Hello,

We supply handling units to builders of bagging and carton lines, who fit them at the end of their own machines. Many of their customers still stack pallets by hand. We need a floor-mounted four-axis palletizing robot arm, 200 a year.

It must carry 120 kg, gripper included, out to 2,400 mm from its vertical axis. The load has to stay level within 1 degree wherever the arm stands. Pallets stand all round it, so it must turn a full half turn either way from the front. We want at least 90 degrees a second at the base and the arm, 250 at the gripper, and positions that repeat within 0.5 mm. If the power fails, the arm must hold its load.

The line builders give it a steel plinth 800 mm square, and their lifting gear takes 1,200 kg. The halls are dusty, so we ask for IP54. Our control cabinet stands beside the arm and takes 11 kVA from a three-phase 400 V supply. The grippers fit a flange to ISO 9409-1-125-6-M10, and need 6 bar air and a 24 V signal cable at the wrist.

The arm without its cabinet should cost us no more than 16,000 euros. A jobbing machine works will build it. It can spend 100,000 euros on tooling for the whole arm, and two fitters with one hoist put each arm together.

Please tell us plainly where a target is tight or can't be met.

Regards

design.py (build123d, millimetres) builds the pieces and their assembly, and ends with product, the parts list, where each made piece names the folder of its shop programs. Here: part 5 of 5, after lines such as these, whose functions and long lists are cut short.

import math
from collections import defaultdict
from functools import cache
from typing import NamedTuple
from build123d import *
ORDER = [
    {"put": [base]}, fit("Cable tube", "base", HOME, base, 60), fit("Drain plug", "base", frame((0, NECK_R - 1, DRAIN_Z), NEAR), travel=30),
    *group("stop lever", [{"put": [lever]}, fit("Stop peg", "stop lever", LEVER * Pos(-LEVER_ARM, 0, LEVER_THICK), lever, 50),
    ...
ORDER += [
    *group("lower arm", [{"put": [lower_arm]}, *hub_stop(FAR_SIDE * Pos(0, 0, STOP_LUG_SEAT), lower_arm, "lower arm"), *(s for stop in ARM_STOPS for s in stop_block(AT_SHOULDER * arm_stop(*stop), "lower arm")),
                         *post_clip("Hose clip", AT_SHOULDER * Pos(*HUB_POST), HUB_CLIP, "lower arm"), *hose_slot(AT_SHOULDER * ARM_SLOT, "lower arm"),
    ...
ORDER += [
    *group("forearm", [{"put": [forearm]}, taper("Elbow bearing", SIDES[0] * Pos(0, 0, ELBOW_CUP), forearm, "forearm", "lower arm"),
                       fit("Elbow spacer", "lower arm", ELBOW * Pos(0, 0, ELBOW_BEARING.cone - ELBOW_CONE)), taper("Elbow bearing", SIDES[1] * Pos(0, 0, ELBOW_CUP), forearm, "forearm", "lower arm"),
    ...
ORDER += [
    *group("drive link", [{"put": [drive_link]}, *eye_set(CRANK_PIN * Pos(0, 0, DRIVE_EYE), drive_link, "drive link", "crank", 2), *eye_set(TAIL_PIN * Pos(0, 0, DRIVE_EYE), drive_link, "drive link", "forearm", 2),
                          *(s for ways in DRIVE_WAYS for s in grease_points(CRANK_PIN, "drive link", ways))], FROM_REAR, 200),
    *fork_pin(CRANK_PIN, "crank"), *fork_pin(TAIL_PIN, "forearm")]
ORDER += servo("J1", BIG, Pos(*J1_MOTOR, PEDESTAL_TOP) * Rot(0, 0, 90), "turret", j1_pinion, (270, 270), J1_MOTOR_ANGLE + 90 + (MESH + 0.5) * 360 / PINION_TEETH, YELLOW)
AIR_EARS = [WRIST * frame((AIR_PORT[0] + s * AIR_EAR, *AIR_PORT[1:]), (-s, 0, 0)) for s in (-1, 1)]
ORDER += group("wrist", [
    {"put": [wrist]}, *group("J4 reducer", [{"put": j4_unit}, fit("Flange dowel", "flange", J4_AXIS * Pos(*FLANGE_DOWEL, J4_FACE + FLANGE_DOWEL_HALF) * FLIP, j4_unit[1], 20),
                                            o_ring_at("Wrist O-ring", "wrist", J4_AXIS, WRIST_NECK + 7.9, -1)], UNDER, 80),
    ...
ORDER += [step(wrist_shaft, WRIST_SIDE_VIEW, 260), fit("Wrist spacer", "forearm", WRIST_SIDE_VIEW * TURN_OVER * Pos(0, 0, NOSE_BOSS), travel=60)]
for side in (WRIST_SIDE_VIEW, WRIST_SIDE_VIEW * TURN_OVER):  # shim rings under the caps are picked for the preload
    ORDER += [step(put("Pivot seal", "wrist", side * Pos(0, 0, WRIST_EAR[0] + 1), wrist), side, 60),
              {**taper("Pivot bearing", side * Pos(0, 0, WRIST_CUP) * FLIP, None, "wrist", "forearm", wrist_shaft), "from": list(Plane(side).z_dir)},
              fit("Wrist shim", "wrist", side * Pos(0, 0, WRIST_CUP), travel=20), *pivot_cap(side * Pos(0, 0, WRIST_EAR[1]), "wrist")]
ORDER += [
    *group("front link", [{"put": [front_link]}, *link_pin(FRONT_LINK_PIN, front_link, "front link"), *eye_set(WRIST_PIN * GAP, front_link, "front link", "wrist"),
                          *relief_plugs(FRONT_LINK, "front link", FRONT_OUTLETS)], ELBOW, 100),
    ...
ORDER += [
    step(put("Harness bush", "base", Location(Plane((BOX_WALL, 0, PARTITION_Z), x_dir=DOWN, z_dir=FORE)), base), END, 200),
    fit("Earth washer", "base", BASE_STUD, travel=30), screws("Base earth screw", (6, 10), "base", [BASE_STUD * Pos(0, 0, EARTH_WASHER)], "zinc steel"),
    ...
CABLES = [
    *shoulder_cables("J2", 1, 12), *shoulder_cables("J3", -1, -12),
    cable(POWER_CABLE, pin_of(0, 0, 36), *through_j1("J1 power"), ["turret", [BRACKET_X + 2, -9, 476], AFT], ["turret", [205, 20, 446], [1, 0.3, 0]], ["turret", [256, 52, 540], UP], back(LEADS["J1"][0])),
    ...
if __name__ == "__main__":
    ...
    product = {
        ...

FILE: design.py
        # Each drive trips on overload and on its motor's thermistor. The robot works inside a fence, whose gate lies in the stop circuit.
        # Motor rails, 400 V from their drives: J1, J2 and J3 13 A rated and 36 A peak on 4 x 2.5 mm2; J4 5 A and 15 A on 4 x 1 mm2. Power socket to each motor's front plug.
        # Brake rail, 24 V from the cabinet's brake outputs: 1.3 A for each large motor and 0.8 A for J4, on a pair in the same cables, with the thermistor's pair.
        # Encoder rail, 5 V 0.2 A each from the drives, with the serial pair: signal socket to each motor's rear plug.
        # Battery rail, 3.6 V and under 1 mA from the battery board, fused at each cell: to the signal socket, and on in the encoder cables.
        # Gripper rail, 24 V 1.5 A from the cabinet through its own fuse, with five inputs and five valve outputs: signal socket to the user socket on the wrist.
        # Earth: power socket to the end plate's stud, on to the base's own screw, and in each motor cable.
        # The two cables of J1 are tied to the bracket on the deck; the ties, the earth lugs and the plugs' glands aren't drawn
        # The wrist's three cables and the air line run inside the hose, from the box to the clip on the forearm, where a shrink boot seals it; only their free ends are listed
        "cables": CABLES,
        "order": ORDER,
        "show": [
            {"move": {"J2": 45, "J3": 45}, "seconds": 1.2},
            {"move": {"J2": 5, "J3": 5}, "seconds": 1},
            {"move": {"J1": 100, "J4": -180}, "seconds": 1.3},
            {"move": {"J2": 60, "J3": 75}, "seconds": 1.2},
            {"move": {"J1": 0, "J2": 0, "J3": 0, "J4": 0}, "seconds": 1.6}],
        "stands": False,
        "mounted": ["Base-1"],
        "spec": {"grams": 1020000, "volts": 400, "watts": 11000, "ip": 54, "mates": [["Tool flange-1", "PCD 125"]],
                 "flows": [{"of": "air", "bar": 6, "in": list((AIR_EARS[1] * Pos(0, 0, 20)).position), "out": list((AIR_EARS[0] * Pos(0, 0, 20)).position), "bore": 7}]},
    }
